We build injection moulding machines and lease most of them out. They run day and night in halls with dust, oil mist and spray from washing down, and the people who use them don't own them. Each machine needs two AC servo motors: a small one for an auxiliary axis and a large one for the pump. We buy them as a pair, 1,500 pairs a year. A fitter with a 250 kg hoist must be able to change either one. Nobody will grease them.

Both run from our 400 V three-phase inverters, which read a two-pole resolver and a winding thermistor through one 12-pin M23 plug. They bolt by the flange to the steel machine frame, shaft level, and drive plain clamping hubs. The small motor's bay has no water, and fans clog there. At the large motor, inhibited water-glycol is to hand: 10 l/min at 4 bar, for G1/2 ports.

| | Small | Large |
|---|---|---|
| Continuous torque, bolted to the machine | 60 N m | 420 N m |
| Peak torque | 200 N m | 900 N m |
| Speed | 2,000 rpm | 1,500 rpm |
| Radial load, middle of shaft end | 1,700 N | 4,000 N |
| Flange, form B5 | FF215, pilot 180 j6 | FF300, pilot 250 j6 |
| Shaft end | 42 k6 x 82, M12 | 60 k6 x 82, M20 |
| Power cable entry | M32 x 1.5 | M63 x 1.5 |
| Length behind flange face | 380 mm at most | 760 mm at most |

| Both | |
|---|---|
| Mass of the pair | 250 kg at most |
| Life without greasing | 20,000 h |
| Surroundings | up to 40 °C, IP54 |
| Factory cost of the pair | 4,500 euros at most |

## Design

**What the ratings ask**

The small motor gives 60 N m at 2,000 rpm, or 12.6 kW. The large one gives 420 N m at 1,500 rpm, or 66 kW. At 25 A and 130 A that needs about 290 V between lines (power / √3 / current), which leaves room under 400 V. Peak torque sizes the fits and joints, continuous torque sizes the cooling, and the radial load sizes the bearings.

**Water for one motor only**

With neither fan nor water, the small motor must shed its heat through its skin and flange. A stator bore of 106 and a stack of 170 put 60 N m at a shear of 20 kPa on the rotor's surface (T / 2πr²L), a modest figure that suits still air.

I first try the large motor the same way. Without a cooling jacket its stator could grow to 246 outside and about 161 bore. At 20 kPa it would still need a 516 stack, and the motor would be about 802 long against a limit of 760. With water, a 144 bore and a 400 stack work at 32 kPa, and the motor fits.

Lengthwise water passages in the housing would need turning chambers in both shields, so water would cross two face joints beside the winding. I use a separate aluminium jacket inside the housing instead. It has ten ring channels, 30 wide and 4 deep. Water splits round each ring and crosses to the next on alternate sides, at 0.7 m/s. An even number of rings brings both ports out on one side. At 10 l/min, 4 kW of loss warms the coolant by only about 6 K.

**Keeping the water out of the winding**

The jacket's two O-rings must pass cross holes on their way in. The housing bore therefore steps down through 246, 243, 240 and 237. Each ring passes the holes with clearance, then climbs a 15 degree ramp into its seat. On the dry side of each ring a 4 mm weep hole leads out underneath, so a leak shows on the floor first.

**Magnets and iron**

Buried magnets would need thin rotor sheets with bridges that leak flux. I bond eight rows of neodymium tiles to a plain round core and wrap them in 0.3 mm of glass band. At 1,500 rpm the large motor's magnets load the band to about 13 MPa, which is little for glass tape. The running clearance is 0.7.

The stators have 36 slots and 0.5 mm electrical steel, since their flux alternates at 133 and 100 Hz. The rotor turns with the field and its flux is steady, so its core can be stamped from 5 mm plate. That means 34 and 80 plates instead of 340 and 800 sheets, which helps the cost.

**Torque through shrink fits**

The stators have 0.3 of interference in aluminium. At 110 °C about 0.07 remains in the large motor. The jacket's 6 mm wall under the channels then presses at 1.2 MPa (70,000 x 0.07/220 x 6/110), which holds about 3.6 kN m at a friction of 0.1. The 900 N m needs under 0.02 of that fit, so no pins are needed. The jacket's own fit in the housing is 0.06. Its least grip after tolerances has to be worked out, then proved in a hot slip test; below 900 N m it needs a pin. Eight M8 screws at about 17 kN each hold the large housing to its front shield against 1.8 kN m.

**Housings, shields and their processes**

Cast iron housings would damp well. The two aluminium ones weigh about 22 and 7 kg, and the same walls in iron would add 48 kg and take the pair to about 263 kg. I extrude 6063. At 1,500 a year a die for each frame pays, and the profile brings its own T-slots for the terminal box and lifting lugs, with no bosses to machine. The corners are notched so that the mounting bolts reach the back of the flange.

Shields, boxes and lids are gravity die cast in A356. Sand casting would leave more to machine, and pressure dies cost too much at this volume. The castings need draft, and 1.5 mm of stock on most machined faces.

**Bearings that never see a grease gun**

The given shaft ends lead to front bearings of 45 and 65 bore. On the large motor the load sits 84.5 in front of the front bearing's middle, with 587.5 between bearings. The front bearing carries about 4.6 kN, or 4.9 with its share of the rotor. Its rated life is then about 88,000 h at 1,500 rpm; the small one reaches about 120,000 h. Grease will give out first, so I choose sealed bearings with non-contact seals and high-temperature polyurea grease.

Aluminium outgrows the steel shaft by about 0.5 mm over that span for an 80 K rise. The front bearing therefore locates the shaft, held by a steel retainer, and the rear one slides against a wave spring. An O-ring in its seat stops the outer ring creeping.

**Terminal boxes and wiring**

The M63 gland's hexagon reaches about 102 above the large box's underside. A level rim at the box's mid height of 86 would cut through it. The rim therefore slopes 15 degrees, high in front and low at the rear, where the leads come up.

Leads of 6 and 35 mm² run through silicone bushings to brass studs. Each lug is locked between two nuts, so no contact pressure passes through the terminal board. Signal wires have their own 12 mm hole, apart from the power leads. The earth stud screws through the box into the housing itself.

**Assembly and service**

The stator is glued, wound and impregnated, and the heated housing or jacket drops over it. The rotor goes in from the front with its shield, the rear shield follows, and then come resolver, box and lid. The resolver sits under a round cover with four screws and has its own plug, so it can be changed without opening the terminal box. Cover, resolver, lugs and slot nuts are common to both motors.

**Check against the brief**

- Continuous torque: to be tested. The small motor loses an estimated 605 W and sheds 7.8 W/K when bolted up, so its housing reaches about 118 °C and its winding about 140 °C. The thermistors trip at 150 °C, which is a thin margin. With its flange in free air it holds only about 45 N m. The large motor needs a heat run on water-glycol at 10 l/min, and its jacket a leak test at 4 bar.
- Peak torque: the stator fit and shield joint hold it by calculation. The torque given at 85 and 290 A, the jacket's fit and the magnets' resistance to demagnetising are to be tested.
- Speed: to be tested. The 290 V leaves out the winding's reactance, which has to be added before release, and back-EMF is to be measured on each motor.
- Radial load: met. The bearings have the life above, and the large shaft's worst section sees under 40 MPa at peak torque; a notch factor of 4 makes that 160, against about 350 for quenched and tempered 42CrMo4 in reversed bending.
- Flanges, shaft ends, cable entries, signal plug and water ports: met, to the sizes given; the pilots' j6 must still go into the model.
- Length: met, at 332 of 380 and 686 of 760. In both motors the terminal box reaches furthest back.
- Mass: about 215 kg for the pair, an estimate to be confirmed on the scales. Either one alone is lighter still, so the 250 kg hoist lifts it.
- 20,000 h without greasing: rolling life is met; grease life, worst in the hot small motor, and the shaft seals' wear are to be worked out from the makers' data, then tested.
- 40 °C and IP54: to be tested.
- Cost: not costed; that must be done before release, against 4,500 euros. The extruded housings, thick rotor plates and common parts serve it.

One question to the buyer stays open: the weep holes drain only with the terminal box on top. The brief gives a level shaft, but not which side is up.

**A small motor too hot to touch**

At about 118 °C the small motor's housing burns a hand at the first touch. It can't be released without a guard that lets air through, which the model below still lacks, and its heat run must be made with the guard on, as that may cost some continuous torque. If under 60 N m is left, the stack must grow into the 48 of spare length.

design.py (build123d, millimetres) builds the pieces and their assembly, and ends with product, the parts list, where each made piece names the folder of its shop programs. Its other words: bodies: what moves as one, the first standing still; joins: how the copies of a body hold; joints: a tree, each at 0 in the pose drawn; cables: drawn only; order: each copy with the way it comes from, and how far; show: about six seconds of the product at work; stands: false if it is held, hung or bolted down; mounted: what a wall, door or bench holds; yearly: how many are made in a year; spec: the ratings, loads, sizes and flows of such a product; drives: what moves each axis; tools: tool points with their payload. Part 1 of 2:

FILE: design.py
"""Two permanent-magnet AC servo motors of one series: a self-cooled 200 frame and a water-cooled 264 frame.

Pieces on a motor's axis are drawn along their own z, which points to the rear, with y up.
A station is a distance along the axis from the flange's mounting face.
Terminal boxes and lids are drawn upright about the middle of the box's underside.
"""
import math
from types import SimpleNamespace

from build123d import *


# ---- Sizes of both frames ----
SHAFT_END = 82
POLES, SLOTS = 8, 36
MAGNET_ARC, MAGNET_GAP, GLUE_LINE = 40, 0.2, 0.05
BAND, AIR_GAP = 0.3, 0.7  # glass band and running clearance
STATOR_STEEL, STATOR_SHEET = "electrical steel M400-50A", 0.5  # with an insulating phosphate coat
ROTOR_SHEET = 5  # the rotor turns with the field, so its flux is steady and its plates may be thick
SLOT_MOUTH, TOOTH_TIP, WEDGE_SEAT, LINER = 3, 1.5, 2.5, 0.3
COIL_STAND_OFF = 6
SENSOR, SENSOR_ANGLES = (12, 4, 3), (-35, -155, -275)  # one bead on each phase, from the top
SHRINK_FIT = 0.3  # stator in aluminium that is heated to 200 C; at 110 C, 0.12 is left in the 200 frame and 0.07 in the 264
JACKET_FIT, CORE_FIT, BEARING_FIT, PIN_FIT, SEAL_FIT, RUBBER_FIT = 0.06, 0.06, 0.01, 0.01, 0.25, 0.2  # interference on the diameter; the bearing seats are k5
SPIGOT_PLAY, SEAT_PLAY, NIP = 0.08, 0.03, 0.25  # the rear bearing slides; the front one stands proud of its hub
INDEX_GROOVE, INDEX_ANGLES = (6, 2), (45, 225)  # they lie behind teeth, and line the laminations up
STOCK, DRAFT, LEAD_IN = 1.5, 2, 0.8  # castings' machining stock and draft, and chamfers
SPIGOT, REGISTER, REGISTER_LEAD = 8, 10, 2
CORD, CORD_DEPTH, CORD_WIDTH, CORD_AT = 2, 1.5, 2.8, 2.2  # O-rings and their grooves
CREEP_CORD_DEPTH = 1.7  # an O-ring in the rear seat keeps the sliding bearing's outer ring from creeping
SLOT_OPEN, SLOT_LIP, SLOT_WIDE, SLOT_DEEP = 8.5, 3, 13.5, 12  # T-slots
SLOT_NUT = (20, 13, 8)
TIE_THREAD, TIE_DEPTH = 8, 22  # the eight screws of each shield
SIGNAL_HOLE, SIGNAL_SEAL = 12, 21  # the signal wires rise apart from the phase leads
FOAM, FOAM_SEAT = 4, 2.7  # the seals round both holes, free and squeezed
BUSHING_WALL, BUSHING_LIP, BUSHING_FLANGE = 2, 3, 2  # the bushings that line them
LID_GASKET, LID_GAP = 2, 1.2  # free, and squeezed down to the lid's steel spacers
BOX_WALL, BOSS_TOP, BOX_SEAT, BOX_SEAT_D, BOX_SCREW = 5, 16, 8, 18, 20
EARTH_BOSS, EARTH_BOSS_R, EARTH_TAP, EARTH_IN = 3, 9, 13, 11  # the earth stud is screwed through the box into the housing
LUG_T, LUG_W, LUG_TOP_W, LUG_EYE, LUG_PITCH = 5, 80, 34, 24, 62
LUG_FOOT, LUG_WAIST, LUG_EYE_AT, LUG_TOP = -13, 14, 66, 88  # heights above its screws
PLATE = (80, 53, 0.5)  # rating plate
POCKET_R, POCKET_DEEP, REAR_WEB, REAR_WALL = 62, 24, 9, 10  # resolver pocket of the rear shield
REAR_SET_BACK = 1  # the rear shield's cast rim stays below the housing's sides, clear of the terminal box
CABLE_HOLE, CABLE_HOLE_AT, CABLE_SLANT, SLEEVE = 12, 65, 30, (5, 14)  # the resolver cable's way, which its plug passes; its sleeve's bore and length
PLUG_D, PLUG_L, PLUG_THREAD, PLUG_AT = 10, 26, (8, 1, 6), -44  # M8 connector in the resolver pocket
CLIP_T, CLIP_W, CLIP_REACH, CLIP_THREAD = 0.8, 8, 11, 3
COVER_D, COVER_T, COVER_PCD, COVER_CORD = 160, 3, 146, 130
RESOLVER_D, RESOLVER_L, RESOLVER_SUNK, RESOLVER_ROTOR_D = 37, 16, 3, 20  # size 15 resolver
RESOLVER_FLANGE, RESOLVER_FLANGE_T, RESOLVER_PCD, RESOLVER_PAD = 42, 3, 50, 64
SERVO_CLAMP = (12, 5, 2, 0.3)  # diameter, height, heel and the relief under its screw
TAIL_D, TAIL_NECK, TAIL_L = 9.52, 19, 15.5  # the tail takes the resolver's 3/8 inch bore
TAIL_PIN, TAIL_PIN_AT, TAIL_PIN_SUNK = (2, 6), 7, 4  # clocks the resolver's rotor on the shaft
SPRING_ROOM, SPRING_FREE, SPRING_WIDTH, SPRING_WAVES = 3, 5, 4, 4  # wave spring
SPRING_DRAWN = SPRING_ROOM + 0.4  # it is drawn nearly as fitted
SOCKET_FLANGE, SOCKET_PITCH, SOCKET_NECK, SOCKET_HOLE = 26, 19.8, 9, 16  # M23 angled receptacle
SOCKET_CAP, SOCKET_CAP_PCD, SOCKET_CAP_HEAD = 3, 20, 3.5  # its round cap, with four sunk screws

# ISO metric threads and socket screws: pitch, clearance hole, head, key
METRIC = {3: (0.5, 3.4, 5.5, 2.5), 4: (0.7, 4.5, 7, 3), 5: (0.8, 5.5, 8.5, 4), 6: (1, 6.6, 10, 5), 8: (1.25, 9, 13, 6),
          10: (1.5, 11, 16, 8), 12: (1.75, 13.5, 18, 10), 20: (2.5, 22, 30, 17)}
NUTS = {5: (8, 4.7), 6: (10, 5.2), 8: (13, 6.8), 10: (16, 8.4)}  # ISO 4032: across flats, height
WASHERS = {5: (5.3, 10, 1), 6: (6.4, 12, 1.6), 8: (8.4, 16, 1.6), 10: (10.5, 20, 2)}  # ISO 7089
SPRING_WASHER = 0.5  # DIN 137, pressed flat
SERRATED = {5: (5.3, 10, 0.6), 6: (6.4, 11, 0.7)}  # DIN 6798 A, pressed flat
BONDED_SEALS, BONDED_T = {6: (6.7, 10), 8: (8.7, 13)}, 1  # under the heads of screws that pass through a sealed wall
GLAND_PITCH = 1.5

# ---- The 200 frame ----
SMALL = SimpleNamespace(
    size=200, y=-322, flange_t=20, housing_end=308, rear_t=12,
    pilot=180, pilot_h=4, pilot_bore=168, mount_pcd=215, mount_hole=14.5,  # IEC 60072 flange FF215, form B5
    shaft_d=42, end_thread=12, end_depth=28, end_sink=16,  # short shaft end of ISO 775, k6
    corner_r=22, tie=(36, 91), tie_sink=(14, 9), tie_screws=(30, 25), ear_t=7, ear_r=106, arm=48, rear_r=86,
    face=6, nose=(45, 2), ribs=9, rib_w=5, rib_start=30, pocket=(57, 83.5, 16),
    clamp_screws=3, clamp_pcd=122, clamp_thread=6, clamp_seat=12, clamp_boss=18, clamp_length=40,
    notch=61, notch_r=20, t_slots=(51,), land=54, land_depth=FOAM_SEAT,
    lug_at=149, plate_at=155, box_at=262, box=(140, 140), box_h=52, lid_top=79, box_r=6, box_draft=1, seam_slope=0,
    lid_screws=(62, 62), lid_thread=5, lid_screw=30, lid_notch=(55, 55, 7), lid_seat=71, pillar=15,
    entries=((30, 26, 32, 42), (-30, 33, 16, 22)),  # across, height, thread, plug head
    # inside
    bore=174, stator_d=174, stack_at=83, stack=170, end_turn=26, tooth=5.4, yoke=13,
    core_d=96, magnet_t=4, tiles=4, core_seat=52, core_holes=(11, 74), ring_t=8, collar=60,
    front_bearing=("6309", 45, 100, 25), bearing_at=19, rear_bearing=("6208", 40, 80, 18), rear_shoulder=52,
    seal=(80, 10), seal_at=4, throat=74, relief=(89, 17), hub_r=57, web=22, retainer=(138, 88, 8), circlip=(42.5, 1.75, 55), circlip_slot=1.85,
    spring_strip=1.0, preload=350, lid_stock=STOCK, lid_spacer=(5.3, 10),
    box_floor=5, bushing=20, lead_at=266, lead_hole=20, lead_seal=29, signal=(286, 16), box_screws=(-40, 30),
    board_at=45, board=(30, 86, 12), board_holes=37, stud=5, stud_length=22, stud_pitch=19, lug_splay=15,
    earth=(-15, -36), earth_screw=(6, 35), socket=(25, 26), socket_side=1, socket_pad=0, lead_d=5.5,
    rated=60, peak=200, rpm=2000, radial=1700, copper=4900,
)

# ---- The 264 frame ----
LARGE = SimpleNamespace(
    size=264, y=0, flange_t=34, housing_end=657, rear_t=20,
    pilot=250, pilot_h=5, pilot_bore=230, mount_pcd=300, mount_hole=18.5,  # IEC 60072 flange FF300, form B5
    shaft_d=60, end_thread=20, end_depth=42, end_sink=26,  # plain shaft end, k6, with a DIN 332 thread
    corner_cut=25, tie=(77.5, 106), tie_sink=(16, 13), tie_screws=(40, 30), ear_t=13, ear_d=20, arm=80, rear_r=130,
    face=1, nose=None, ribs=20, rib_w=4.5, rib_start=9, pocket=(65, 93, 16), edge_hole=(6, 16, 10),  # thread, station, depth
    clamp_screws=5, clamp_pcd=166, clamp_thread=8, clamp_seat=10, clamp_boss=20, clamp_length=60,
    notch=85, notch_cut=13, t_slots=(52, 73), grooves=(33, 42, 62.5), groove=(3, 3), land_depth=0,
    lug_at=316, plate_at=600, box_at=514, box=(344, 252), box_h=86, lid_top=158, box_cut=20, box_draft=1,
    seam_slope=15, rim=(12, 10), box_base=(332, 240), lid_base=(340, 248), lid_bevel=10, pad_foot=17, pad_r=36,
    front_pad=184, side_pad=(-139, 100), pad_proud=2.5, pad_draft=1,
    lid_screws=(151, 105), lid_thread=6, lid_screw=25, lid_notch=(130, 86, 20), lid_pad=17, lid_sink=(14, 7), pillar=15,
    entries=((58, 64, 63, 70), (-58, 64, 40, 48)), side_gland=(-93, 75, 16), socket=(-33, 73), socket_side=-1, socket_pad=2.5,
    ports=(126, 504), port_thread=(20.955, 1.814),  # G1/2 water ports
    # inside
    bore=246, stator_d=220, stack_at=140, stack=400, end_turn=42, tooth=7.2, yoke=16,
    core_d=132, magnet_t=5, tiles=5, core_seat=75, core_holes=(16, 103), ring_t=10, collar=82,
    front_bearing=("6313", 65, 140, 33), bearing_at=27, rear_bearing=("6210", 50, 90, 20), rear_shoulder=60,
    seal=(90, 10), seal_at=6, throat=67, relief=(122, 22), hub_r=79, web=23, retainer=(188, 124, 10), circlip=(62, 2.5, 77), circlip_slot=2.65,
    jacket_end=554, channels=10, channel=(30, 4), port_aside=5,
    jacket_seats=(243, 240, 237), collar_end=90, ramps=(97, 516), ramp_angle=15,  # the bore narrows in steps to the rear
    jacket_cord=(4, 3, 5.4), jacket_cords=(109, 527),  # cord, depth and width; stations
    weep_d=4, weeps=(94, 536), weep_groove=(4, 1), jacket_notch=(20, 6),
    spring_strip=1.2, preload=420, lid_stock=0.35, lid_spacer=(7, 11),
    box_floor=9, bushing=27, lead_at=576, lead_hole=36, lead_seal=49, signal=(637, 0), box_screws=(-130, 120),
    board_at=-20, board=(56, 170, 22), board_holes=72, stud=10, stud_length=38, stud_pitch=44, lug_splay=23,
    earth=(98, 24), earth_screw=(8, 45), lead_d=11,
    rated=420, peak=900, rpm=1500, radial=4000, copper=12500,
)

for f in (SMALL, LARGE):
    f.half = f.size / 2
    f.length = f.housing_end - f.flange_t
    f.rotor_d = f.core_d + 2 * f.magnet_t
    f.stator_bore = f.rotor_d + 2 * (BAND + AIR_GAP)
    f.stack_end = f.stack_at + f.stack
    f.hub_end = f.bearing_at + f.front_bearing[3]
    f.hub_face = f.hub_end - NIP
    f.spigot_r = (f.bore - SPIGOT_PLAY) / 2
    f.floor = f.rear_t - POCKET_DEEP  # the resolver pocket's floor, from the rear shield's joint face
    f.seat_floor = f.floor - REAR_WEB
    f.rear_bearing_at = f.housing_end + f.seat_floor - SPRING_ROOM - f.rear_bearing[3]
    f.rear_hub_end = f.rear_bearing_at - f.housing_end - 1
    f.tail_at = f.housing_end + f.floor - RESOLVER_SUNK
    f.tile = f.stack / f.tiles
    f.tie_holes = [(a * u, b * w) for u, w in (f.tie, f.tie[::-1]) for a in (1, -1) for b in (1, -1)]
    f.floor_holes = [(x, side * f.t_slots[0]) for x in f.box_screws for side in (1, -1)]
    f.lid_holes = [(a * f.lid_screws[0], b * f.lid_screws[1]) for a in (1, -1) for b in (1, -1)]
    f.board_screws = [(f.board_at, side * f.board_holes) for side in (1, -1)]
    f.studs = [(f.board_at, k * f.stud_pitch) for k in (-1, 0, 1)]
    f.stud_seat = BOSS_TOP + f.board[2]
    f.lug_seat = f.stud_seat + NUTS[f.stud][1]
    f.earth_top = f.box_floor + EARTH_BOSS
    f.lead_top = f.box_floor + (FOAM_SEAT if f is LARGE else 0)  # the box's floor round the lead hole and the signal hole
    f.ways = [((f.lead_at - f.box_at, 0), f.lead_hole, f.lead_seal), ((f.signal[0] - f.box_at, f.signal[1]), SIGNAL_HOLE, SIGNAL_SEAL)]
    f.lead_way = math.copysign(1, f.lead_at - f.box_at - f.board_at)  # from the board toward the lead hole

THROUGH = 100  # longer than any hole
UP = (Align.CENTER, Align.CENTER, Align.MIN)
DOWN = (Align.CENTER, Align.CENTER, Align.MAX)


# ---- Sketches and features that several pieces use ----
def lean(height, angle=DRAFT):
    return height * math.tan(math.radians(angle))


def polar(radius, angle):
    return radius * math.cos(math.radians(angle)), radius * math.sin(math.radians(angle))


def circle_of(pcd, count, start):
    return [polar(pcd / 2, start + 360 * k / count) for k in range(count)]


def corner_arcs(points):
    """For each corner (x, y) or (x, y, radius): where its rounding starts, its middle, its end and its centre."""
    arcs = []
    for before, p, after in zip([points[-1], *points], points, [*points[1:], points[0]]):
        at = Vector(p[:2])
        if len(p) == 2:
            arcs.append((at, None, at, None))
            continue
        a, b = (Vector(before[:2]) - at).normalized(), (Vector(after[:2]) - at).normalized()
        half, inward = math.acos(a.dot(b)) / 2, (a + b).normalized()
        run, centre = p[2] / math.tan(half), at + inward * (p[2] / math.sin(half))
        arcs.append((at + a * run, centre - inward * p[2], at + b * run, centre))
    return arcs


def outline(points, plane=Plane.XY):
    """A closed sketch through corners (x, y) or (x, y, corner radius)."""
    arcs, edges = corner_arcs(points), []
    for (start, middle, end, _), following in zip(arcs, [*arcs[1:], arcs[0]]):
        if middle is not None:
            edges.append(Edge.make_three_point_arc(start, middle, end))
        edges.append(Edge.make_line(end, following[0]))
    face = Face(Wire(edges))
    return plane * (face if face.normal_at().Z > 0 else -face)


def section(points):
    """Half of a round piece's section, as (radius, z)."""
    return outline(points, Plane.XZ)


def ring_section(outside, inside, z0, z1, edge=0.0):
    ro, ri = outside / 2, inside / 2
    if not edge:
        return section([(ri, z0), (ro, z0), (ro, z1), (ri, z1)])
    return section([(ri + edge, z0), (ro - edge, z0), (ro, z0 + edge), (ro, z1 - edge),
                    (ro - edge, z1), (ri + edge, z1), (ri, z1 - edge), (ri, z0 + edge)])


def rounded_box(length, width, radius):
    return [(a * length / 2, b * width / 2, radius) for a, b in ((1, -1), (1, 1), (-1, 1), (-1, -1))]


def octagon(length, width, cut, radius=None):
    x, y = length / 2, width / 2
    half = [(x - cut, -y), (x, cut - y), (x, y - cut), (x - cut, y)]
    return [(s * a, s * b, radius) if radius else (s * a, s * b) for s in (1, -1) for a, b in half]


def drill_depth(thread, depth):
    return depth + 2.5 * METRIC[thread][0]


def tapped(thread, depth):
    """A blind tapped hole going down from z = 0, with the tap drill's run-on and point."""
    r, core, floor = thread / 2, (thread - METRIC[thread][0]) / 2, -drill_depth(thread, depth)
    with BuildPart() as hole:
        revolve(section([(0, 2), (r, 2), (r, -depth), (core, -depth), (core, floor), (0, floor - 0.6 * core)]), Axis.Z)
    return hole.part


# ---- Housing and cooling jacket ----
def housing_outline(f):
    """The extrusion's outside: four like sides with T-slots, and corners notched for the mounting bolts."""
    h, side = f.half, []
    if f is SMALL:
        side += [(h - f.land_depth, f.land / 2 + 0.5, 0.5), (h, f.land / 2 + 1, 0.5)]
        corner = [(h, f.notch, 2.5), (f.notch, f.notch, f.notch_r)]
    else:
        corner = [(h, f.notch, 2.5), (f.notch + f.notch_cut, f.notch, 3), (f.notch, f.notch + f.notch_cut, 3)]
    cuts = {}
    for at in f.t_slots:
        lower = [(h, -SLOT_OPEN / 2, 0.8), (h - SLOT_LIP, -SLOT_OPEN / 2, 0.5), (h - SLOT_LIP, -SLOT_WIDE / 2, 0.5), (h - SLOT_DEEP, -SLOT_WIDE / 2, 0.5)]
        cuts[at] = lower
    for at in getattr(f, "grooves", ()):
        cuts[at] = [(h, -f.groove[0] / 2, 0.5), (h - f.groove[1], -f.groove[0] / 2, 1)]
    for at, lower in sorted(cuts.items()):
        side += [(x, at + y, r) for x, y, r in lower] + [(x, at - y, r) for x, y, r in lower[::-1]]
    quarter = [(corner[0][0], -corner[0][1], corner[0][2])] + [(x, -y, r) for x, y, r in side[::-1]] + side + corner
    points = []
    for _ in range(4):
        points += quarter
        quarter = [(-y, x, r) for x, y, r in quarter]
    return points


def housing_bore(f):
    """The machined bore from the front end to the rear, with a shoulder for the stator or the jacket."""
    r, end = f.bore / 2, f.length
    if f is SMALL:
        shoulder = f.stack_at - f.flange_t
        middle = [(r, REGISTER), (r - STOCK, REGISTER), (r - STOCK, shoulder), (r, shoulder)]
    else:  # each water seal passes all cross holes untouched, and climbs a ramp into its own seat
        seats, shoulder = [d / 2 for d in f.jacket_seats], f.collar_end - f.flange_t
        middle = [(r, shoulder), (seats[0], shoulder)]
        for wide, narrow, station in zip(seats, seats[1:], f.ramps):
            middle += [(wide, station - f.flange_t), (narrow, station - f.flange_t + (wide - narrow) / lean(1, f.ramp_angle))]
        middle += [(seats[-1], end - REGISTER), (r, end - REGISTER)]
    return [(r + LEAD_IN, 0), (r, REGISTER_LEAD), *middle, (r, end - REGISTER_LEAD), (r + LEAD_IN, end)]


def on_top(f, x, y):
    """The place on the housing's top that lies under a point of the terminal box."""
    return Plane((y, f.half, f.box_at + x - f.flange_t), z_dir=(0, 1, 0))


def make_housing(f):
    with BuildPart() as housing:
        extrude(outline(housing_outline(f)), f.length)
        revolve(section([(0, 0), *housing_bore(f), (0, f.length)]), Axis.Z, mode=Mode.SUBTRACT)
        with Locations(Plane.XY.reverse(), Plane.XY.offset(f.length)), Locations(*f.tie_holes):
            add(tapped(TIE_THREAD, TIE_DEPTH), mode=Mode.SUBTRACT)
        for place, d, _ in f.ways:  # lead hole and signal hole
            with Locations(on_top(f, *place)):
                Cylinder(d / 2, f.half / 2, align=DOWN, mode=Mode.SUBTRACT)
        with Locations(on_top(f, *f.earth)):  # for the earth stud
            if f is SMALL:
                add(tapped(f.earth_screw[0], EARTH_TAP), mode=Mode.SUBTRACT)
            else:
                Cylinder(f.earth_screw[0] / 2, f.half / 2, align=DOWN, mode=Mode.SUBTRACT)
        if f is LARGE:
            with Locations(*[Plane((-f.half, 0, port - f.flange_t), z_dir=(-1, 0, 0)) for port in f.ports]):
                Cylinder(f.port_thread[0] / 2, f.half / 2, align=DOWN, mode=Mode.SUBTRACT)
            # water that gets past a seal drips out underneath, ahead of the jacket's tight ends
            with Locations(*[Plane((0, -f.half, weep - f.flange_t), z_dir=(0, -1, 0)) for weep in f.weeps]):
                Cylinder(f.weep_d / 2, f.half / 2, align=DOWN, mode=Mode.SUBTRACT)
    return housing.part


JACKET_AT = LARGE.flange_t + SPIGOT + 1  # the front shield's spigot keeps it in
JACKET_L, COLLAR_L = LARGE.jacket_end - JACKET_AT, LARGE.collar_end - JACKET_AT
COLLAR_R, JACKET_R, JACKET_TAIL_R = ((d + JACKET_FIT) / 2 for d in (LARGE.bore, *LARGE.jacket_seats[1:]))
CHANNEL_PITCH = (LARGE.ports[1] - LARGE.ports[0] - 2 * LARGE.port_aside) / (LARGE.channels - 1)
CROSSOVER_DEPTH = LARGE.channel[1] - 0.2  # a flat across the land
CHANNELS = [LARGE.ports[0] + LARGE.port_aside - JACKET_AT + k * CHANNEL_PITCH for k in range(LARGE.channels)]
CORD_ROOTS = [d - 2 * LARGE.jacket_cord[1] for d in LARGE.jacket_seats[1:]]
JACKET_GROOVES = [  # middle, width and root diameter of the water channels, the O-rings' grooves and the rear leak groove
    *[(z, LARGE.channel[0], LARGE.jacket_seats[1] - 2 * LARGE.channel[1]) for z in CHANNELS],
    *[(at - JACKET_AT, LARGE.jacket_cord[2], root) for at, root in zip(LARGE.jacket_cords, CORD_ROOTS)],
    (LARGE.weeps[1] - JACKET_AT, LARGE.weep_groove[0], LARGE.jacket_seats[2] - 2 * LARGE.weep_groove[1])]
JACKET_BORE = [(LARGE.stator_d / 2 - STOCK, 0), (LARGE.stator_d / 2 - STOCK, LARGE.stack_at - JACKET_AT), (LARGE.stator_d / 2, LARGE.stack_at - JACKET_AT),
               (LARGE.stator_d / 2, JACKET_L - LEAD_IN), (LARGE.stator_d / 2 + LEAD_IN, JACKET_L)]
JACKET_OUTSIDE = [(JACKET_TAIL_R - LEAD_IN, JACKET_L), (JACKET_TAIL_R, JACKET_L - LEAD_IN), (JACKET_TAIL_R, CHANNELS[-1]), (JACKET_R, CHANNELS[-1]),
                  (JACKET_R, COLLAR_L), (COLLAR_R, COLLAR_L), (COLLAR_R, LEAD_IN), (COLLAR_R - LEAD_IN, 0)]


def make_jacket():
    """It is shrunk in from the front until its collar seats. Water runs round each ring channel, and crosses to the next on alternate sides."""
    notch, notch_depth = LARGE.jacket_notch
    with BuildPart() as jacket:
        revolve(section([*JACKET_BORE, *JACKET_OUTSIDE]), Axis.Z)
        for z, width, root in JACKET_GROOVES:
            revolve(ring_section(2 * COLLAR_R, root, z - width / 2, z + width / 2), Axis.Z, mode=Mode.SUBTRACT)
        with Locations(*[((-1) ** k * JACKET_R, 0, z + CHANNEL_PITCH / 2) for k, z in enumerate(CHANNELS[:-1])]):
            Box(2 * CROSSOVER_DEPTH, JACKET_R, CHANNEL_PITCH - LARGE.channel[0] + 2, mode=Mode.SUBTRACT)
        with Locations(Plane((0, 0, notch_depth - notch / 2), z_dir=(-1, 0, 0))):  # the fixture's key clocks it to the ports
            Cylinder(notch / 2, LARGE.size, align=UP, mode=Mode.SUBTRACT)
    return jacket.part


# ---- Front shield ----
def spigot_profile(f, joint, way):
    """From the spigot's tip back to the joint face, with the O-ring's groove; way is where the spigot points."""
    r, root = f.spigot_r, f.bore / 2 - CORD_DEPTH
    steps = [(r - LEAD_IN, SPIGOT), (r, SPIGOT - LEAD_IN), (r, CORD_AT + CORD_WIDTH), (root, CORD_AT + CORD_WIDTH), (root, CORD_AT), (r, CORD_AT), (r, 0)]
    return [(a, joint + way * b) for a, b in steps]


def front_bore(f):
    """Seal seat, throat, relief for the inner ring and bearing seat, from the front to the rear."""
    seal, throat, relief, seat = f.seal[0] / 2, f.throat / 2, f.relief[0] / 2, f.front_bearing[2] / 2
    if f is SMALL:  # the seal goes in from the front
        front = [(seal + LEAD_IN, f.nose[1]), (seal, f.nose[1] + LEAD_IN), (seal, f.seal_at + f.seal[1]), (throat, f.seal_at + f.seal[1]), (throat, f.relief[1])]
    else:  # the seal lies behind a lip
        front = [(throat, f.face), (throat, f.seal_at), (seal, f.seal_at), (seal, f.relief[1] - LEAD_IN), (seal + LEAD_IN, f.relief[1])]
    return front + [(relief, f.relief[1]), (relief, f.bearing_at), (seat, f.bearing_at), (seat, f.hub_face - LEAD_IN), (seat + LEAD_IN, f.hub_face)]


def front_waist(f):
    """Where the two die halves meet in the cored bore."""
    return (f.bearing_at if f is SMALL else f.seal_at) + STOCK


def rib_pocket(f):
    """One pocket between two ribs, about +x."""
    inner, outer, _ = f.pocket
    with BuildSketch() as pocket:
        Circle(outer)
        Circle(inner, mode=Mode.SUBTRACT)
        apex, half = f.rib_w / 2 / math.sin(math.pi / f.ribs), 180 / f.ribs
        x, y = polar(2 * outer, half)
        Polygon((apex, 0), (apex + x, -y), (apex + x, y), align=None, mode=Mode.INTERSECT)
        fillet(pocket.vertices(), 3)
    return pocket.face()


def cored_pocket(f, floor):
    with BuildPart() as pocket:
        extrude(Plane.XY.offset(f.face) * rib_pocket(f), floor - f.face, taper=DRAFT)
        fillet(pocket.edges().group_by(Axis.Z)[-1], 2)
    return pocket.part


def clamp_holes(f):
    return circle_of(f.clamp_pcd, f.clamp_screws, 90)


def cast_front_shield(f):
    """The gravity die casting, with its machining stock."""
    back, tip, top = f.flange_t + STOCK, -f.pilot_h - STOCK, f.hub_face + STOCK
    rim, spigot, spigot_end = f.pilot / 2 + STOCK, f.bore / 2 + STOCK, f.flange_t + SPIGOT + STOCK
    core, seat, waist, step = f.throat / 2 - STOCK, f.front_bearing[2] / 2 - STOCK, front_waist(f), f.bearing_at + STOCK
    inner, well = f.pilot_bore / 2, f.bore / 2 - SPIGOT
    if f is SMALL:
        corner = rounded_box(f.size, f.size, f.corner_r)
        centre = [(f.nose[0] + 1, f.face, 1.5), (f.nose[0], f.nose[1]), (core, f.nose[1]), (core - lean(waist - f.nose[1]), waist)]
    else:
        corner = octagon(f.size, f.size, f.corner_cut, 4)
        seal = f.seal[0] / 2 - STOCK
        centre = [(core, f.face), (core - lean(waist - f.face), waist), (seal - lean(step - waist), waist, 1.5), (seal, step)]
    with BuildPart() as casting:
        extrude(outline(corner, Plane.XY.offset(back).reverse()), back + STOCK, taper=1)
        Cylinder(inner + 2, 4 * top, mode=Mode.SUBTRACT)
        revolve(section([
            *centre, (seat - lean(top - step), step, 2), (seat, top), (f.hub_r, top), (f.hub_r + lean(top - f.web), f.web, 3),
            (well - lean(spigot_end - f.web), f.web, 3), (well, spigot_end), (spigot, spigot_end), (spigot + lean(SPIGOT), back),
            (rim + lean(f.pilot_h), -STOCK), (rim, tip), (inner + 1.5, tip), (inner - 1, f.face, 2) if f is LARGE else (inner, f.face)]), Axis.Z)
        angles = [f.rib_start + (k + 0.5) * 360 / f.ribs for k in range(f.ribs)]
        shallow = [a for a in angles if f is LARGE and (a - 90) % (360 / f.clamp_screws) == 0]  # these seat the retainer's screws
        for floor, where in ((f.pocket[2], [a for a in angles if a not in shallow]), (f.clamp_seat, shallow)):
            if where:
                with Locations(*[Rotation(0, 0, a) for a in where]):
                    add(cored_pocket(f, floor), mode=Mode.SUBTRACT)
        # bosses for the retainer's screws, in the pockets and behind the web
        boss, boss_top = f.clamp_boss / 2, f.face + 0.5
        with Locations(*clamp_holes(f)):
            if f is SMALL:
                with Locations((0, 0, boss_top)):
                    Cone(boss, boss + lean(f.pocket[2] + 1 - boss_top), f.pocket[2] + 1 - boss_top, align=UP)
            with Locations((0, 0, top)):
                Cone(boss + lean(top - f.web + 1), boss, top - f.web + 1, align=DOWN)
    return casting.part


def make_front_shield(f):
    """The mounting bolts' washers bear on the machined joint face, in the housing's corner notches."""
    bore, pilot, far = front_bore(f), f.pilot / 2, f.size
    sink_d, sink = f.tie_sink
    with BuildPart() as shield:
        add(cast_front_shield(f))
        revolve(section([  # the machined faces
            (bore[0][0], -f.pilot_h), *bore, (f.bore / 2 - SPIGOT - 2, f.hub_face), (f.bore / 2 - SPIGOT - 2, f.flange_t + SPIGOT),
            *spigot_profile(f, f.flange_t, 1), (far, f.flange_t), (far, 0), (pilot, 0), (pilot, LEAD_IN - f.pilot_h), (pilot - LEAD_IN, -f.pilot_h)]),
            Axis.Z, mode=Mode.INTERSECT)
        with PolarLocations(f.mount_pcd / 2, 4, 45):
            Hole(f.mount_hole / 2, THROUGH)
        with Locations(*[(x, y, sink) for x, y in f.tie_holes]):
            Hole(METRIC[TIE_THREAD][1] / 2, THROUGH)
            Cylinder(sink_d / 2, sink + f.pilot_h, align=DOWN, mode=Mode.SUBTRACT)
        with Locations(*[(x, y, f.clamp_seat) for x, y in clamp_holes(f)]):
            Hole(METRIC[f.clamp_thread][1] / 2, THROUGH)
            if f is SMALL:
                Cylinder(METRIC[f.clamp_thread][2] / 2 + 0.5, f.clamp_seat, align=DOWN, mode=Mode.SUBTRACT)
        if f is LARGE:
            thread, station, depth = f.edge_hole
            with PolarLocations(f.half, 4), Locations(Location((0, 0, station), (0, 90, 0))):
                add(tapped(thread, depth), mode=Mode.SUBTRACT)
    return shield.part


def make_retainer(f):
    """Draws the front bearing's outer ring against its shoulder."""
    outside, inside, thick = f.retainer
    with BuildPart() as retainer:
        revolve(ring_section(outside, inside, 0, thick, 0.5), Axis.Z)
        with Locations(*clamp_holes(f)):
            Hole(f.clamp_thread / 2)
    return retainer.part


# ---- Rear shield and resolver cover ----
COVER_HOLES = circle_of(COVER_PCD, 4, 45)
CLAMP_ANGLES = (90, 210, 330)
RESOLVER_HOLES = [polar(RESOLVER_PCD / 2, angle) for angle in CLAMP_ANGLES]
CLIP_HOLE = (PLUG_AT - CLIP_REACH, -PLUG_L / 2)
COVER_THREAD, COVER_TAP, REAR_HUB_WALL, REAR_RIB = 4, 9, 7, 10


def rear_bore(f):
    """Bearing seat and resolver seat, from the front to the rear."""
    seat, resolver = (f.rear_bearing[2] + SEAT_PLAY) / 2, RESOLVER_D / 2
    return [(seat + LEAD_IN, f.rear_hub_end), (seat, f.rear_hub_end + LEAD_IN), (seat, f.seat_floor), (resolver, f.seat_floor),
            (resolver, f.floor - 0.5), (resolver + 0.5, f.floor)]


def creep_groove(f):
    """Root diameter, first and last z of the O-ring's groove in the bearing seat."""
    middle = f.seat_floor - SPRING_ROOM - f.rear_bearing[3] / 2
    return f.rear_bearing[2] + 2 * CREEP_CORD_DEPTH, middle - CORD_WIDTH / 2, middle + CORD_WIDTH / 2


def cable_way(f):
    """The middle of the resolver cable's hole; its z points up and to the front, toward the signal hole."""
    rise, run = polar(1, CABLE_SLANT)
    return Plane((f.signal[1], math.sqrt(CABLE_HOLE_AT ** 2 - f.signal[1] ** 2), f.floor), x_dir=(1, 0, 0), z_dir=(0, rise, -run))


def cover_seat(f):
    """The rebates for the cover's O-ring and the cover, from the inside out."""
    seat, cord = f.rear_t - COVER_T, COVER_CORD / 2 + CORD + 0.1
    return [(cord, seat - CORD_DEPTH), (cord, seat), (COVER_D / 2 + 0.3, seat), (COVER_D / 2 + 0.3, f.rear_t)]


def cast_rear_shield(f):
    """The gravity die casting, with its machining stock."""
    joint, tip, hub_end, inner = -STOCK, -SPIGOT - STOCK, f.rear_hub_end - STOCK, f.rear_t - REAR_WALL
    spigot, well, seat = f.bore / 2 + STOCK, f.bore / 2 - SPIGOT, f.rear_bearing[2] / 2 - STOCK
    hub, dish, core, pad = f.rear_bearing[2] / 2 + REAR_HUB_WALL, POCKET_R + 7, RESOLVER_D / 2 - STOCK, RESOLVER_PAD / 2
    step, base, across = f.seat_floor - STOCK, Plane.XY.offset(joint), f.size - 2 * REAR_SET_BACK
    with BuildSketch(base) as plate:  # a disc with an arm to each side
        Circle(f.rear_r)
        Rectangle(across, f.arm)
        Rectangle(f.arm, across)
        fillet(plate.vertices(), 2)
    with BuildPart() as casting:
        extrude(plate.sketch, f.rear_t - joint, taper=1)
        with BuildSketch(base):  # a thinner flange, or ears, for the screws
            if f is SMALL:
                Circle(f.ear_r)
                Rectangle(across, across, mode=Mode.INTERSECT)
            else:
                with Locations(*f.tie_holes):
                    Circle(f.ear_d / 2)
        extrude(amount=f.ear_t - joint, taper=1)
        if f is LARGE:
            with Locations(*[(x, y, f.ear_t) for x, y in f.tie_holes]):
                Cone(f.tie_sink[0] / 2, f.tie_sink[0] / 2 + lean(f.rear_t), f.rear_t, align=UP, mode=Mode.SUBTRACT)
        Cylinder(well + 2, 4 * f.rear_t, mode=Mode.SUBTRACT)
        revolve(section([
            (core, f.floor + STOCK), (core - lean(f.floor + STOCK - step), step), (seat - lean(step - hub_end), step, 2), (seat, hub_end),
            (hub - lean(f.seat_floor - hub_end), hub_end), (hub, f.seat_floor, 3), (dish, f.seat_floor, 5), (dish + lean(inner - f.seat_floor), inner, 3),
            (well - lean(inner - tip), inner, 3), (well, tip), (spigot, tip), (spigot + lean(SPIGOT), joint), (well + 4, joint), (well + 4, f.rear_t),
            (POCKET_R + lean(POCKET_DEEP), f.rear_t), (POCKET_R, f.floor - 1, 2), (pad + 1, f.floor - 1), (pad, f.floor + STOCK)]), Axis.Z)
        with BuildSketch(Plane.XY.offset(inner + 1).reverse()):  # ribs, which take the cover's screws
            with PolarLocations((dish + well) / 2, 4, 45):
                Rectangle(well - dish + 8, REAR_RIB + 1)
        extrude(amount=inner + 1 + SPIGOT - 1, taper=DRAFT)
    return casting.part


def make_rear_shield(f):
    far, seat, (root, z0, z1) = f.size, cover_seat(f), creep_groove(f)
    with BuildPart() as shield:
        add(cast_rear_shield(f))
        revolve(section([  # the machined faces
            *rear_bore(f), (RESOLVER_PAD / 2 + 3, f.floor), (RESOLVER_PAD / 2 + 3, seat[0][1]), *seat, (seat[-1][0], f.rear_t + 1), (far, f.rear_t + 1), (far, 0),
            *spigot_profile(f, 0, -1)[::-1], (f.bore / 2 - SPIGOT - 2, -SPIGOT), (f.bore / 2 - SPIGOT - 2, f.rear_hub_end)]), Axis.Z, mode=Mode.INTERSECT)
        revolve(ring_section(root, f.rear_bearing[2] - 2, z0, z1), Axis.Z, mode=Mode.SUBTRACT)
        with Locations(*f.tie_holes):
            Hole(METRIC[TIE_THREAD][1] / 2, THROUGH)
        with Locations(*RESOLVER_HOLES):
            Hole(COVER_THREAD / 2, THROUGH)
        with Locations((*CLIP_HOLE, f.floor)):
            Hole(CLIP_THREAD / 2, 2 * REAR_WEB)
        with Locations(cable_way(f)):
            Cylinder(CABLE_HOLE / 2, 3 * SLEEVE[1], mode=Mode.SUBTRACT)
        with Locations(*[(x, y, f.rear_t - COVER_T) for x, y in COVER_HOLES]):
            add(tapped(COVER_THREAD, COVER_TAP), mode=Mode.SUBTRACT)
    return shield.part


def make_resolver_cover():
    with BuildPart() as cover:
        Cylinder(COVER_D / 2, COVER_T, align=UP)
        with Locations(*COVER_HOLES):
            Hole(METRIC[COVER_THREAD][1] / 2)
    return cover.part


# ---- Rotor ----
TAIL_THREAD, TAIL_TAP = 5, 13


def shaft_steps(f):
    """Diameter, first and last station of each step."""
    core_at, core_end, neck_at = f.stack_at - f.ring_t, f.stack_end + f.ring_t + 4, f.rear_bearing_at + f.rear_bearing[3] + 1
    middle = [(f.core_seat + CORE_FIT, core_at, f.rear_bearing_at)] if f is SMALL else [
        (f.core_seat + CORE_FIT, core_at, core_end), (f.rear_shoulder, core_end, f.rear_bearing_at)]
    return [(f.shaft_d, -SHAFT_END, 0), (f.front_bearing[1] + BEARING_FIT, 0, f.hub_end), (f.collar, f.hub_end, core_at), *middle,
            (f.rear_bearing[1] + BEARING_FIT, f.rear_bearing_at, neck_at), (TAIL_NECK, neck_at, f.tail_at), (TAIL_D - 0.02, f.tail_at, f.tail_at + TAIL_L)]


def shaft_corners(f):
    """The corners of each step, with a lead-in on the edge that faces away from the collar."""
    steps = []
    for k, (d, z0, z1) in enumerate(shaft_steps(f)):
        r, edge = d / 2, LEAD_IN if d > TAIL_NECK else 0.3
        front = [(r - edge, z0), (r, z0 + edge)] if k <= 2 else [(r, z0)]
        steps.append(front + ([(r, z1 - edge), (r - edge, z1)] if k >= 2 else [(r, z1)]))
    return steps


def circlip_groove(f):
    """DIN 471: root diameter, first and last station."""
    return f.circlip[0], f.bearing_at - f.circlip_slot, f.bearing_at


def make_shaft(f):
    end, (root, z0, z1) = f.tail_at + TAIL_L, circlip_groove(f)
    with BuildPart() as shaft:
        revolve(section([(0, -SHAFT_END), *(p for step in shaft_corners(f) for p in step), (0, end)]), Axis.Z)
        revolve(ring_section(f.collar, root, z0, z1), Axis.Z, mode=Mode.SUBTRACT)
        with Locations(Plane.XY.offset(-SHAFT_END).reverse()):
            add(tapped(f.end_thread, f.end_depth), mode=Mode.SUBTRACT)
            Cone(0, f.end_sink / 2, f.end_sink / 2 / lean(1, 30), align=DOWN, mode=Mode.SUBTRACT)  # the 60 degree centre of DIN 332
        with Locations((0, 0, end)):
            add(tapped(TAIL_THREAD, TAIL_TAP), mode=Mode.SUBTRACT)
        with Locations((TAIL_PIN_AT, 0, f.tail_at)):  # the first row of magnets is bonded in line with this hole
            Cylinder(TAIL_PIN[0] / 2, TAIL_PIN_SUNK + 1, align=DOWN, mode=Mode.SUBTRACT)
    return shaft.part


def make_rotor_lamination(f):
    with BuildPart() as lamination:
        with BuildSketch():
            Circle(f.core_d / 2)
            Circle(f.core_seat / 2, mode=Mode.SUBTRACT)
            with PolarLocations(f.core_holes[1] / 2, POLES):  # one under each pole, where the flux is least
                Circle(f.core_holes[0] / 2, mode=Mode.SUBTRACT)
        extrude(amount=ROTOR_SHEET)
    return lamination.part


def make_balance_ring(f):
    with BuildPart() as ring:
        revolve(ring_section(f.rotor_d - 2, f.core_seat, 0, f.ring_t, 0.5), Axis.Z)
    return ring.part


def make_magnet(f):
    with BuildPart() as magnet:
        revolve(ring_section(f.rotor_d, f.core_d + 2 * GLUE_LINE, MAGNET_GAP / 2, f.tile - MAGNET_GAP / 2), Axis.Z, MAGNET_ARC)
    return magnet.part


def make_band(f):
    with BuildPart() as band:
        revolve(ring_section(f.rotor_d + 2 * BAND, f.rotor_d, 0, f.stack), Axis.Z)
    return band.part


# ---- Stator ----
def slot_half_width(f, r):
    """The teeth have parallel sides."""
    return r * math.tan(math.pi / SLOTS) - f.tooth / 2 / math.cos(math.pi / SLOTS)


def slot_outline(f):
    """One half-closed slot about +x, running out into the bore."""
    bore, floor = f.stator_bore / 2, f.stator_d / 2 - f.yoke
    side = [(bore - 3, SLOT_MOUTH / 2), (bore + TOOTH_TIP, SLOT_MOUTH / 2), (bore + WEDGE_SEAT, slot_half_width(f, bore + WEDGE_SEAT)), (floor, slot_half_width(f, floor), 2.5)]
    return [(p[0], -p[1], *p[2:]) for p in side] + side[::-1]


def slot_filling(f, inset):
    """The room in a slot behind the wedge, less inset all round."""
    r0, r1 = f.stator_bore / 2 + WEDGE_SEAT + inset, f.stator_d / 2 - f.yoke - inset
    w0, w1 = slot_half_width(f, r0) - inset, slot_half_width(f, r1) - inset
    return [(r0, -w0), (r1, -w1, 2.5 - inset), (r1, w1, 2.5 - inset), (r0, w0)]


def index_groove(f, angle):
    floor, out, half = f.stator_d / 2 - INDEX_GROOVE[1], f.stator_d / 2 + 3, INDEX_GROOVE[0] / 2
    c, s = polar(1, angle)
    return [(x * c - y * s, x * s + y * c) for x, y in ((floor, -half), (out, -half), (out, half), (floor, half))]


def make_stator_lamination(f):
    slot, grooves = outline(slot_outline(f)), [outline(index_groove(f, angle)) for angle in INDEX_ANGLES]
    with BuildPart() as lamination:
        with BuildSketch():
            Circle((f.stator_d + SHRINK_FIT) / 2)
            Circle(f.stator_bore / 2, mode=Mode.SUBTRACT)
            with PolarLocations(0, SLOTS):
                add(slot, mode=Mode.SUBTRACT)
            add(grooves, mode=Mode.SUBTRACT)
        extrude(amount=STATOR_SHEET)
    return lamination.part


def make_slot_liner(f):
    """Aramid paper round the wires; the wedge that closes it after winding is drawn in one with it"""
    with BuildPart() as liner:
        extrude(outline(slot_filling(f, 0.02), Plane.XY.offset(-3)), f.stack + 6)
        extrude(outline(slot_filling(f, LINER), Plane.XY.offset(-3)), f.stack + 6, mode=Mode.SUBTRACT)
    return liner.part


def end_turn_radii(f):
    return f.stator_bore / 2 + WEDGE_SEAT, f.stator_d / 2 - 8


def sensor_seats(f):
    """The beads are buried in the rear end turns."""
    return [Rotation(0, 0, angle) * Location((0, sum(end_turn_radii(f)) / 2, f.stack + f.end_turn - SENSOR[2])) for angle in SENSOR_ANGLES]


def make_winding(f):
    """The wires of each slot are drawn as one bar, and the taped and laced end turns as a ring"""
    inner, outer = end_turn_radii(f)
    with BuildPart() as bar:
        extrude(outline(slot_filling(f, LINER + 0.02), Plane.XY.offset(-COIL_STAND_OFF - 6)), f.stack + 2 * COIL_STAND_OFF + 12)
    with BuildPart() as winding:
        for near, far in ((-COIL_STAND_OFF, -f.end_turn), (f.stack + COIL_STAND_OFF, f.stack + f.end_turn)):
            revolve(section([(inner, near, 2), (outer, near, 5), (outer, far, 9), (inner, far, 9)]), Axis.Z)
        with PolarLocations(0, SLOTS):
            add(bar.part)
        with Locations(*sensor_seats(f)):
            Box(*SENSOR, align=UP, mode=Mode.SUBTRACT)
    return winding.part


def make_sensor():
    with BuildPart() as sensor:
        Box(*SENSOR, align=UP)
        fillet(sensor.edges().group_by(Axis.Z)[-1], 1.2)
    return sensor.part


# ---- Terminal boxes, lids and gaskets ----
BOARD_THREAD, SOCKET_THREAD, BOSS_TAP, LID_TAP = 5, 3, 10, 18
BOARD_FOOT = 8  # the terminal board under its screws' heads
ENTRY_WALL = BOX_WALL + LARGE.pad_proud + lean(LARGE.box_floor, LARGE.box_draft)  # at the large entries
SOCKET_HOLES = [(a * SOCKET_PITCH / 2, b * SOCKET_PITCH / 2) for a in (1, -1) for b in (1, -1)]


def seam(f, rise=0.0):
    """The plane of the box's rim, or one that lies so far above it."""
    return Plane((0, 0, f.box_h + rise / math.cos(math.radians(f.seam_slope))), x_dir=(1, 0, -lean(1, f.seam_slope)), z_dir=(lean(1, f.seam_slope), 0, 1))


def seam_height(f, x):
    return f.box_h - lean(x, f.seam_slope)


def on_seam(f, points):
    """Points of the plan, in the coordinates of the seam's plane."""
    stretch = 1 / math.cos(math.radians(f.seam_slope))
    return [(p[0] * stretch, *p[1:]) for p in points]


def rim_outline(f, inset=0.0):
    length, width = f.box[0] - 2 * inset, f.box[1] - 2 * inset
    return rounded_box(length, width, max(f.box_r - inset, 2)) if f is SMALL else octagon(length, width, f.box_cut - 0.6 * inset, 3)


def wall_plane(f, way, along, height):
    """A place on the outside of the wall that faces (-1, 0) or (0, +-1), square to its draft."""
    k = 0 if way[0] else 1
    if f is SMALL:
        draft, out = f.box_draft, f.box[k] / 2 - lean(f.box_h - height, f.box_draft)
    else:
        draft, out = f.pad_draft, f.box_base[k] / 2 + f.pad_proud + lean(height, f.pad_draft)
    origin = (way[0] * out, along, height) if way[0] else (along, way[1] * out, height)
    return Plane(origin, x_dir=(0, 1, 0) if way[0] else (1, 0, 0), z_dir=(*way, -lean(1, draft)))


def entry_planes(f):
    return [wall_plane(f, (-1, 0), y, z) for y, z, _, _ in f.entries]


def socket_plane(f):
    return wall_plane(f, (0, f.socket_side), *f.socket).offset(f.socket_pad)


def side_gland_plane():
    return wall_plane(LARGE, (0, -1), *LARGE.side_gland[:2])


def box_room(f):
    """The inside of the box at its floor, with a pillar in each corner for the lid's screw."""
    if f is SMALL:
        x = y = f.box[0] / 2 - BOX_WALL - lean(f.box_h - f.box_floor, f.box_draft)
    else:
        x, y = (side / 2 - BOX_WALL for side in f.box_base)
    px, py = (at - f.pillar / 2 - 2 for at in f.lid_screws)
    corner = [(x, py, 3), (px, py, f.pillar / 2), (px, y, 3)]
    return [(a * u, b * w, r) for a, b in ((1, 1), (-1, 1), (-1, -1), (1, -1)) for u, w, r in corner[::a * b]]


def entry_cores(f):
    """The two large entries are cored by a slide, and take lock nuts."""
    with BuildPart() as cores:
        for y, z, thread, _ in f.entries:
            with Locations(Location((BOX_WALL + 4 - f.box_base[0] / 2, y, z), (0, -90, 0))):
                Cone(thread / 2 + 0.2, thread / 2 + 0.2 + lean(30), 30, align=UP)
    return cores.part


def cast_box(f):
    """The gravity die casting, with stock on its rim; the small one has stock underneath too."""
    top = seam_height(f, -f.box[0] / 2) + 2 * STOCK
    with BuildPart() as room:
        extrude(outline(box_room(f), Plane.XY.offset(f.box_floor)), top, taper=-f.box_draft)
        fillet(room.edges().group_by(Axis.Z)[0], 2)
    with BuildPart() as casting:
        if f is SMALL:
            extrude(outline(rim_outline(f), seam(f, STOCK).reverse()), f.box_h + 2 * STOCK, taper=f.box_draft)
        else:
            extrude(outline(octagon(*f.box_base, f.box_cut - 2, 6)), top, taper=-f.box_draft)
            fillet(casting.edges().group_by(Axis.Z)[0], 5)
            for way, (start, end) in (((-1, 0), (-f.front_pad / 2, f.front_pad / 2)), ((0, -1), f.side_pad), ((0, 1), f.side_pad)):
                pad = wall_plane(f, way, 0, f.pad_foot)
                up = math.copysign(top, pad.y_dir.Z)
                extrude(outline([(start, 0, f.pad_r), (end, 0, f.pad_r), (end + lean(top), up), (start - lean(top), up)], pad), -4, taper=-30)
            split(bisect_by=seam(f, -1), keep=Keep.BOTTOM)
            loft([outline(on_seam(f, rim_outline(f, 0.4)), seam(f, -f.rim[0])), outline(on_seam(f, rim_outline(f)), seam(f, STOCK))], ruled=True)
            half = SOCKET_FLANGE / 2 + 1  # the socket's pad runs up to the rim
            extrude(outline([(-half, -half, 4), (half, -half, 4), (half + 1, 40), (-half - 1, 40)], socket_plane(f)), -4, taper=-10)
            split(bisect_by=seam(f, STOCK), keep=Keep.BOTTOM)
        add(room.part, mode=Mode.SUBTRACT)
        for places, radius, height in ((f.board_screws, 7, BOSS_TOP), ([f.earth], EARTH_BOSS_R, f.earth_top + STOCK)):  # bosses
            with Locations(*[(x, y, height) for x, y in places]):
                Cone(radius + lean(height - f.box_floor, 2.5), radius, height - f.box_floor + 1, align=DOWN)
        with Locations(*[(x, y, BOX_SEAT) for x, y in f.floor_holes]):  # seats for the box's screws, raised or sunk
            rise, seat = abs(BOX_SEAT - f.box_floor) + 1, BOX_SEAT_D / 2
            if f.box_floor < BOX_SEAT:
                Cone(seat + lean(rise, 10), seat, rise, align=DOWN)
            else:
                Cone(seat, seat + lean(rise, 10), rise, align=UP, mode=Mode.SUBTRACT)
        if f is LARGE:
            add(entry_cores(f), mode=Mode.SUBTRACT)
            for place, _, seal in f.ways:  # seats for the foam seals
                r = seal / 2 + 0.5
                with Locations(place):
                    with Locations((0, 0, f.box_floor - 1)):
                        Cone(r + 6, r + 4, FOAM_SEAT + 1, align=UP)
                    Cone(r + 0.3, r, FOAM_SEAT, align=UP, mode=Mode.SUBTRACT)
    return casting.part


def make_box(f):
    with BuildPart() as box:
        add(cast_box(f))
        split(bisect_by=Plane.XY)
        split(bisect_by=seam(f), keep=Keep.BOTTOM)
        with Locations(*[(x, y, BOX_SEAT) for x, y in f.floor_holes]):
            Cylinder(METRIC[TIE_THREAD][1] / 2, BOX_SEAT, align=DOWN, mode=Mode.SUBTRACT)
        for place, d, _ in f.ways:
            with Locations(place):
                Hole(d / 2, BOSS_TOP)
        with Locations(*[(x, y, BOSS_TOP) for x, y in f.board_screws]):
            add(tapped(BOARD_THREAD, BOSS_TAP), mode=Mode.SUBTRACT)
        with Locations((*f.earth, f.earth_top)):  # the earth boss is spot-faced and stays bare
            Cylinder(EARTH_BOSS_R + 1, STOCK + 1, align=UP, mode=Mode.SUBTRACT)
            Hole(METRIC[f.earth_screw[0]][1] / 2, BOSS_TOP)
        with Locations(*[(x, y, seam_height(f, x)) for x, y in f.lid_holes]):
            add(tapped(f.lid_thread, LID_TAP), mode=Mode.SUBTRACT)
        threads = zip(entry_planes(f), [e[2] for e in f.entries]) if f is SMALL else [(side_gland_plane(), f.side_gland[2])]
        for plane, d in (*threads, (socket_plane(f), SOCKET_HOLE)):
            with Locations(plane):
                Cylinder(d / 2, 30, mode=Mode.SUBTRACT)
        with Locations(socket_plane(f)), Locations(*SOCKET_HOLES):
            Cylinder(SOCKET_THREAD / 2, 30, mode=Mode.SUBTRACT)
    return box.part


def lid_seat(f, x):
    """The floor of the lid's corner recess."""
    return f.lid_seat if f is SMALL else round(seam_height(f, x) + f.lid_pad)


def lid_screw_seat(f, x):
    return lid_seat(f, x) - (f.lid_sink[1] if f is LARGE else 0)


def lid_corner(f, x, y, grow=0.0):
    """The plan of a corner recess, or of the wall round it."""
    a, b = math.copysign(1, x), math.copysign(1, y)
    u, w, far_u, far_w = f.lid_notch[0] - grow, f.lid_notch[1] - grow, f.box[0] / 2 + 10, f.box[1] / 2 + 10
    return [(a * u, b * w, f.lid_notch[2] + grow), (a * far_u, b * w), (a * far_u, b * far_w), (a * u, b * far_w)]

def lid_body(f, inset):
    """The lid's outside, or the room inside it; it runs on below the seam."""
    foot, top = seam_height(f, f.box[0] / 2) - 8, f.lid_top - inset
    with BuildPart() as body:
        if f is SMALL:
            extrude(outline(rim_outline(f, inset - lean(8, f.box_draft)), Plane.XY.offset(foot)), top - foot, taper=f.box_draft)
            fillet(body.edges().group_by(Axis.Z)[-1], 1.5)
        else:
            bevel = f.lid_bevel - 0.6 * inset
            rows = [(foot, inset), (top - bevel, inset + lean(top - bevel - foot, f.pad_draft)), (top, inset + lean(top - foot, f.pad_draft) + bevel)]
            loft([outline(octagon(f.lid_base[0] - 2 * step, f.lid_base[1] - 2 * step, f.box_cut - 0.6 * step), Plane.XY.offset(z)) for z, step in rows], ruled=True)
            fillet([e for e in body.edges() if e.center().Z > top - bevel - 0.1 and e.length > 100], 3)
        if inset:
            for x, y in f.lid_holes:
                extrude(outline(lid_corner(f, x, y, inset), Plane.XY.offset(foot)), f.lid_top, taper=-f.box_draft, mode=Mode.SUBTRACT)
    return body.part


def cast_lid(f):
    """The gravity die casting, with stock on its rim."""
    with BuildPart() as casting:
        add(lid_body(f, 0))
        if f is LARGE:
            split(bisect_by=seam(f, LID_GAP + 1))
            loft([outline(on_seam(f, rim_outline(f)), seam(f, LID_GAP - f.lid_stock)), outline(on_seam(f, rim_outline(f, 0.4)), seam(f, LID_GAP + f.rim[1]))], ruled=True)
        else:
            split(bisect_by=seam(f, LID_GAP - f.lid_stock))
        for x, y in f.lid_holes:
            extrude(outline(lid_corner(f, x, y), Plane.XY.offset(lid_seat(f, x))), f.lid_top, taper=-f.box_draft, mode=Mode.SUBTRACT)
        add(lid_body(f, BOX_WALL), mode=Mode.SUBTRACT)
        if f is LARGE:
            with Locations(*[(x, y, lid_screw_seat(f, x)) for x, y in f.lid_holes]):
                Cone(f.lid_sink[0] / 2, f.lid_sink[0] / 2 + lean(f.lid_pad), f.lid_pad, align=UP, mode=Mode.SUBTRACT)
    return casting.part


def make_lid(f):
    with BuildPart() as lid:
        add(cast_lid(f))
        split(bisect_by=seam(f, LID_GAP))
        with Locations(*[(x, y, lid_screw_seat(f, x)) for x, y in f.lid_holes]):
            Hole(METRIC[f.lid_thread][1] / 2, THROUGH)
    return lid.part


def gasket_shape(f):
    """The lid gasket's outside, window, holes for the spacers and their diameter."""
    grow = lean(f.box_h - f.box_floor, f.box_draft)
    window = [(x + math.copysign(grow, x), y + math.copysign(grow, y), r) for x, y, r in box_room(f)]
    return on_seam(f, rim_outline(f, 0.5)), on_seam(f, window), on_seam(f, f.lid_holes), f.lid_spacer[1] + 0.2


def make_lid_gasket(f):
    outside, window, holes, d = gasket_shape(f)
    with BuildPart() as gasket:
        extrude(outline(outside), LID_GASKET)
        extrude(outline(window), LID_GASKET, mode=Mode.SUBTRACT)
        with Locations(*holes):
            Hole(d / 2)
    return gasket.part


def foam_ring(hole, outside):
    return outside, hole + 1


def make_foam_seal(hole, outside):
    with BuildPart() as seal:
        revolve(ring_section(*foam_ring(hole, outside), 0, FOAM), Axis.Z)
    return seal.part


# ---- Lifting lug and rating plate ----
LUG_SIDE = [(LUG_W / 2, LUG_FOOT, 4), (LUG_W / 2, LUG_WAIST, 10), (LUG_TOP_W / 2, LUG_TOP, 6)]
LUG_OUTLINE = LUG_SIDE + [(-x, y, r) for x, y, r in LUG_SIDE[::-1]]
LUG_HOLES = [(side * LUG_PITCH / 2, 0) for side in (1, -1)]
PLATE_OUTLINE = rounded_box(*PLATE[:2], 2)


def make_lug():
    with BuildPart() as lug:
        extrude(outline(LUG_OUTLINE), LUG_T)
        with Locations((0, LUG_EYE_AT)):
            Hole(LUG_EYE / 2)
        with Locations(*LUG_HOLES):
            Hole(METRIC[TIE_THREAD][1] / 2, THROUGH)
    return lug.part


def make_rating_plate():
    with BuildPart() as plate:
        extrude(outline(PLATE_OUTLINE), PLATE[2])
    return plate.part


# ---- Bought parts ----
def hexagon(across, z=0.0):
    with BuildSketch(Plane.XY.offset(z)) as sketch:
        RegularPolygon(across / 2, 6, major_radius=False)
    return sketch.sketch


def make_screw(d, length):
    """ISO 4762."""
    head, key = METRIC[d][2] / 2, METRIC[d][3]
    with BuildPart() as screw:
        revolve(section([(0, -length), (0.42 * d, -length), (d / 2, 0.08 * d - length), (d / 2, 0), (head, 0), (head, 0.9 * d), (head - 0.1 * d, d), (0, d)]), Axis.Z)
        extrude(hexagon(key, d), -0.55 * d, mode=Mode.SUBTRACT)
    return screw.part


def make_nut(d, across, height):
    with BuildPart() as nut:
        extrude(hexagon(across), height)
        Hole(d / 2)
    return nut.part


def make_washer(bore, outside, thick):
    with BuildPart() as washer:
        revolve(ring_section(outside, bore, 0, thick), Axis.Z)
    return washer.part


def make_spring_washer(d):
    return make_washer(*WASHERS[d][:2], SPRING_WASHER)


def make_bonded_seal(d):
    return make_washer(*BONDED_SEALS[d], BONDED_T)


def make_dowel(d, length):
    """ISO 2338, m6."""
    with BuildPart() as pin:
        Cylinder((d + PIN_FIT) / 2, length, align=UP)
        chamfer(pin.edges().filter_by(GeomType.CIRCLE), 0.1 * d)
    return pin.part


def make_set_screw(d, length):
    """ISO 4026."""
    with BuildPart() as screw:
        Cylinder(d / 2, length, align=DOWN)
        chamfer(screw.edges().filter_by(GeomType.CIRCLE), 0.08 * d)
        extrude(hexagon(d / 2), -0.55 * d, mode=Mode.SUBTRACT)
    return screw.part


def make_bushing(hole, length):
    bore = hole - 2 * BUSHING_WALL
    with BuildPart() as bushing:
        revolve(ring_section(hole + RUBBER_FIT, bore, -length, 0), Axis.Z)
        revolve(ring_section(hole + 2 * BUSHING_LIP, bore, 0, BUSHING_FLANGE), Axis.Z)
    return bushing.part


def make_cable_sleeve():
    with BuildPart() as sleeve:
        revolve(ring_section(CABLE_HOLE + RUBBER_FIT, SLEEVE[0], -SLEEVE[1] / 2, SLEEVE[1] / 2), Axis.Z)
    return sleeve.part


def make_o_ring(bore, cord):
    with BuildPart() as ring:
        Torus((bore + cord) / 2, cord / 2)
    return ring.part


def make_slot_nut():
    with BuildPart() as nut:
        Box(*SLOT_NUT, align=DOWN)
        chamfer(nut.edges().filter_by(Axis.X), 0.6)
        Hole(TIE_THREAD / 2)
    return nut.part


def inner_ring_d(bearing):
    return round(bearing[1] + 0.32 * (bearing[2] - bearing[1]))


def ball_track(bearing, play=0.0):
    """The room that the balls sweep."""
    with BuildPart() as track:
        with Locations((0, 0, bearing[3] / 2)):
            Torus((bearing[1] + bearing[2]) / 4, 0.15 * (bearing[2] - bearing[1]) + play)
    return track.part


def make_inner_ring(bearing):
    with BuildPart() as ring:
        revolve(ring_section(inner_ring_d(bearing), bearing[1], 0, bearing[3], 0.8), Axis.Z)
        add(ball_track(bearing, 0.05), mode=Mode.SUBTRACT)
    return ring.part


def make_outer_ring(bearing):
    """The balls and both seals are drawn in one with it"""
    _, bore, outside, width = bearing
    with BuildPart() as ring:
        revolve(ring_section(outside, outside - 0.25 * (outside - bore), 0, width, 0.8), Axis.Z)
        revolve(ring_section(outside - 4, inner_ring_d(bearing) + 0.1, 1, width - 1), Axis.Z)
        add(ball_track(bearing))
    return ring.part


def make_circlip(f):
    """DIN 471; it is drawn as an even ring without its eyes"""
    root, thick, outside = f.circlip
    with BuildPart() as clip:
        revolve(ring_section(outside, root, 0, thick), Axis.Z, 345)
    return clip.part


def make_wave_spring(f):
    """An open ring of waved strip, centred by the bearing's seat."""
    width, thick, outer, steps = SPRING_WIDTH, f.spring_strip, f.rear_bearing[2] / 2 - 0.1, 8 * SPRING_WAVES
    with BuildPart() as spring:
        strips = []
        for k in range(steps):
            z = (SPRING_DRAWN - thick) * (1 - math.cos(2 * math.pi * k * SPRING_WAVES / steps)) / 2
            strips.append(Rotation(0, 0, 360 * k / steps) * ring_section(2 * outer, 2 * (outer - width), z, z + thick))
        loft(strips)
    return spring.part


def make_shaft_seal(f):
    """DIN 3760 form A; the lip points to the bearing."""
    shaft, outside, width = f.front_bearing[1] / 2, (f.seal[0] + SEAL_FIT) / 2, f.seal[1]
    with BuildPart() as seal:
        revolve(section([(shaft + 1.5, 0), (outside - 0.5, 0), (outside, 0.5), (outside, width), (outside - 2.5, width), (outside - 2.5, 2.5),
                         (shaft + 4, 2.5), (shaft + 3.5, width - 2), (shaft + 1, width - 2), (shaft - 0.2, width - 3.5), (shaft + 1.5, 3)]), Axis.Z)
    return seal.part


def make_resolver_stator():
    """It has a plain servo flange, so that it turns all round to zero under its three clamps."""
    with BuildPart() as stator:
        revolve(ring_section(RESOLVER_D - 0.04, RESOLVER_ROTOR_D + 0.6, -RESOLVER_SUNK, RESOLVER_L - RESOLVER_SUNK, 0.3), Axis.Z)
        revolve(ring_section(RESOLVER_FLANGE, RESOLVER_D - 2, 0, RESOLVER_FLANGE_T), Axis.Z)
    return stator.part


def make_resolver_rotor():
    with BuildPart() as rotor:
        revolve(ring_section(RESOLVER_ROTOR_D, TAIL_D, 0, RESOLVER_L, 0.3), Axis.Z)
        with Locations((TAIL_PIN_AT, 0)):  # the slot for the shaft's pin
            Box(RESOLVER_ROTOR_D - TAIL_D, TAIL_PIN[0] + 0.04, TAIL_PIN[1] - TAIL_PIN_SUNK + 0.5, align=UP, mode=Mode.SUBTRACT)
    return rotor.part
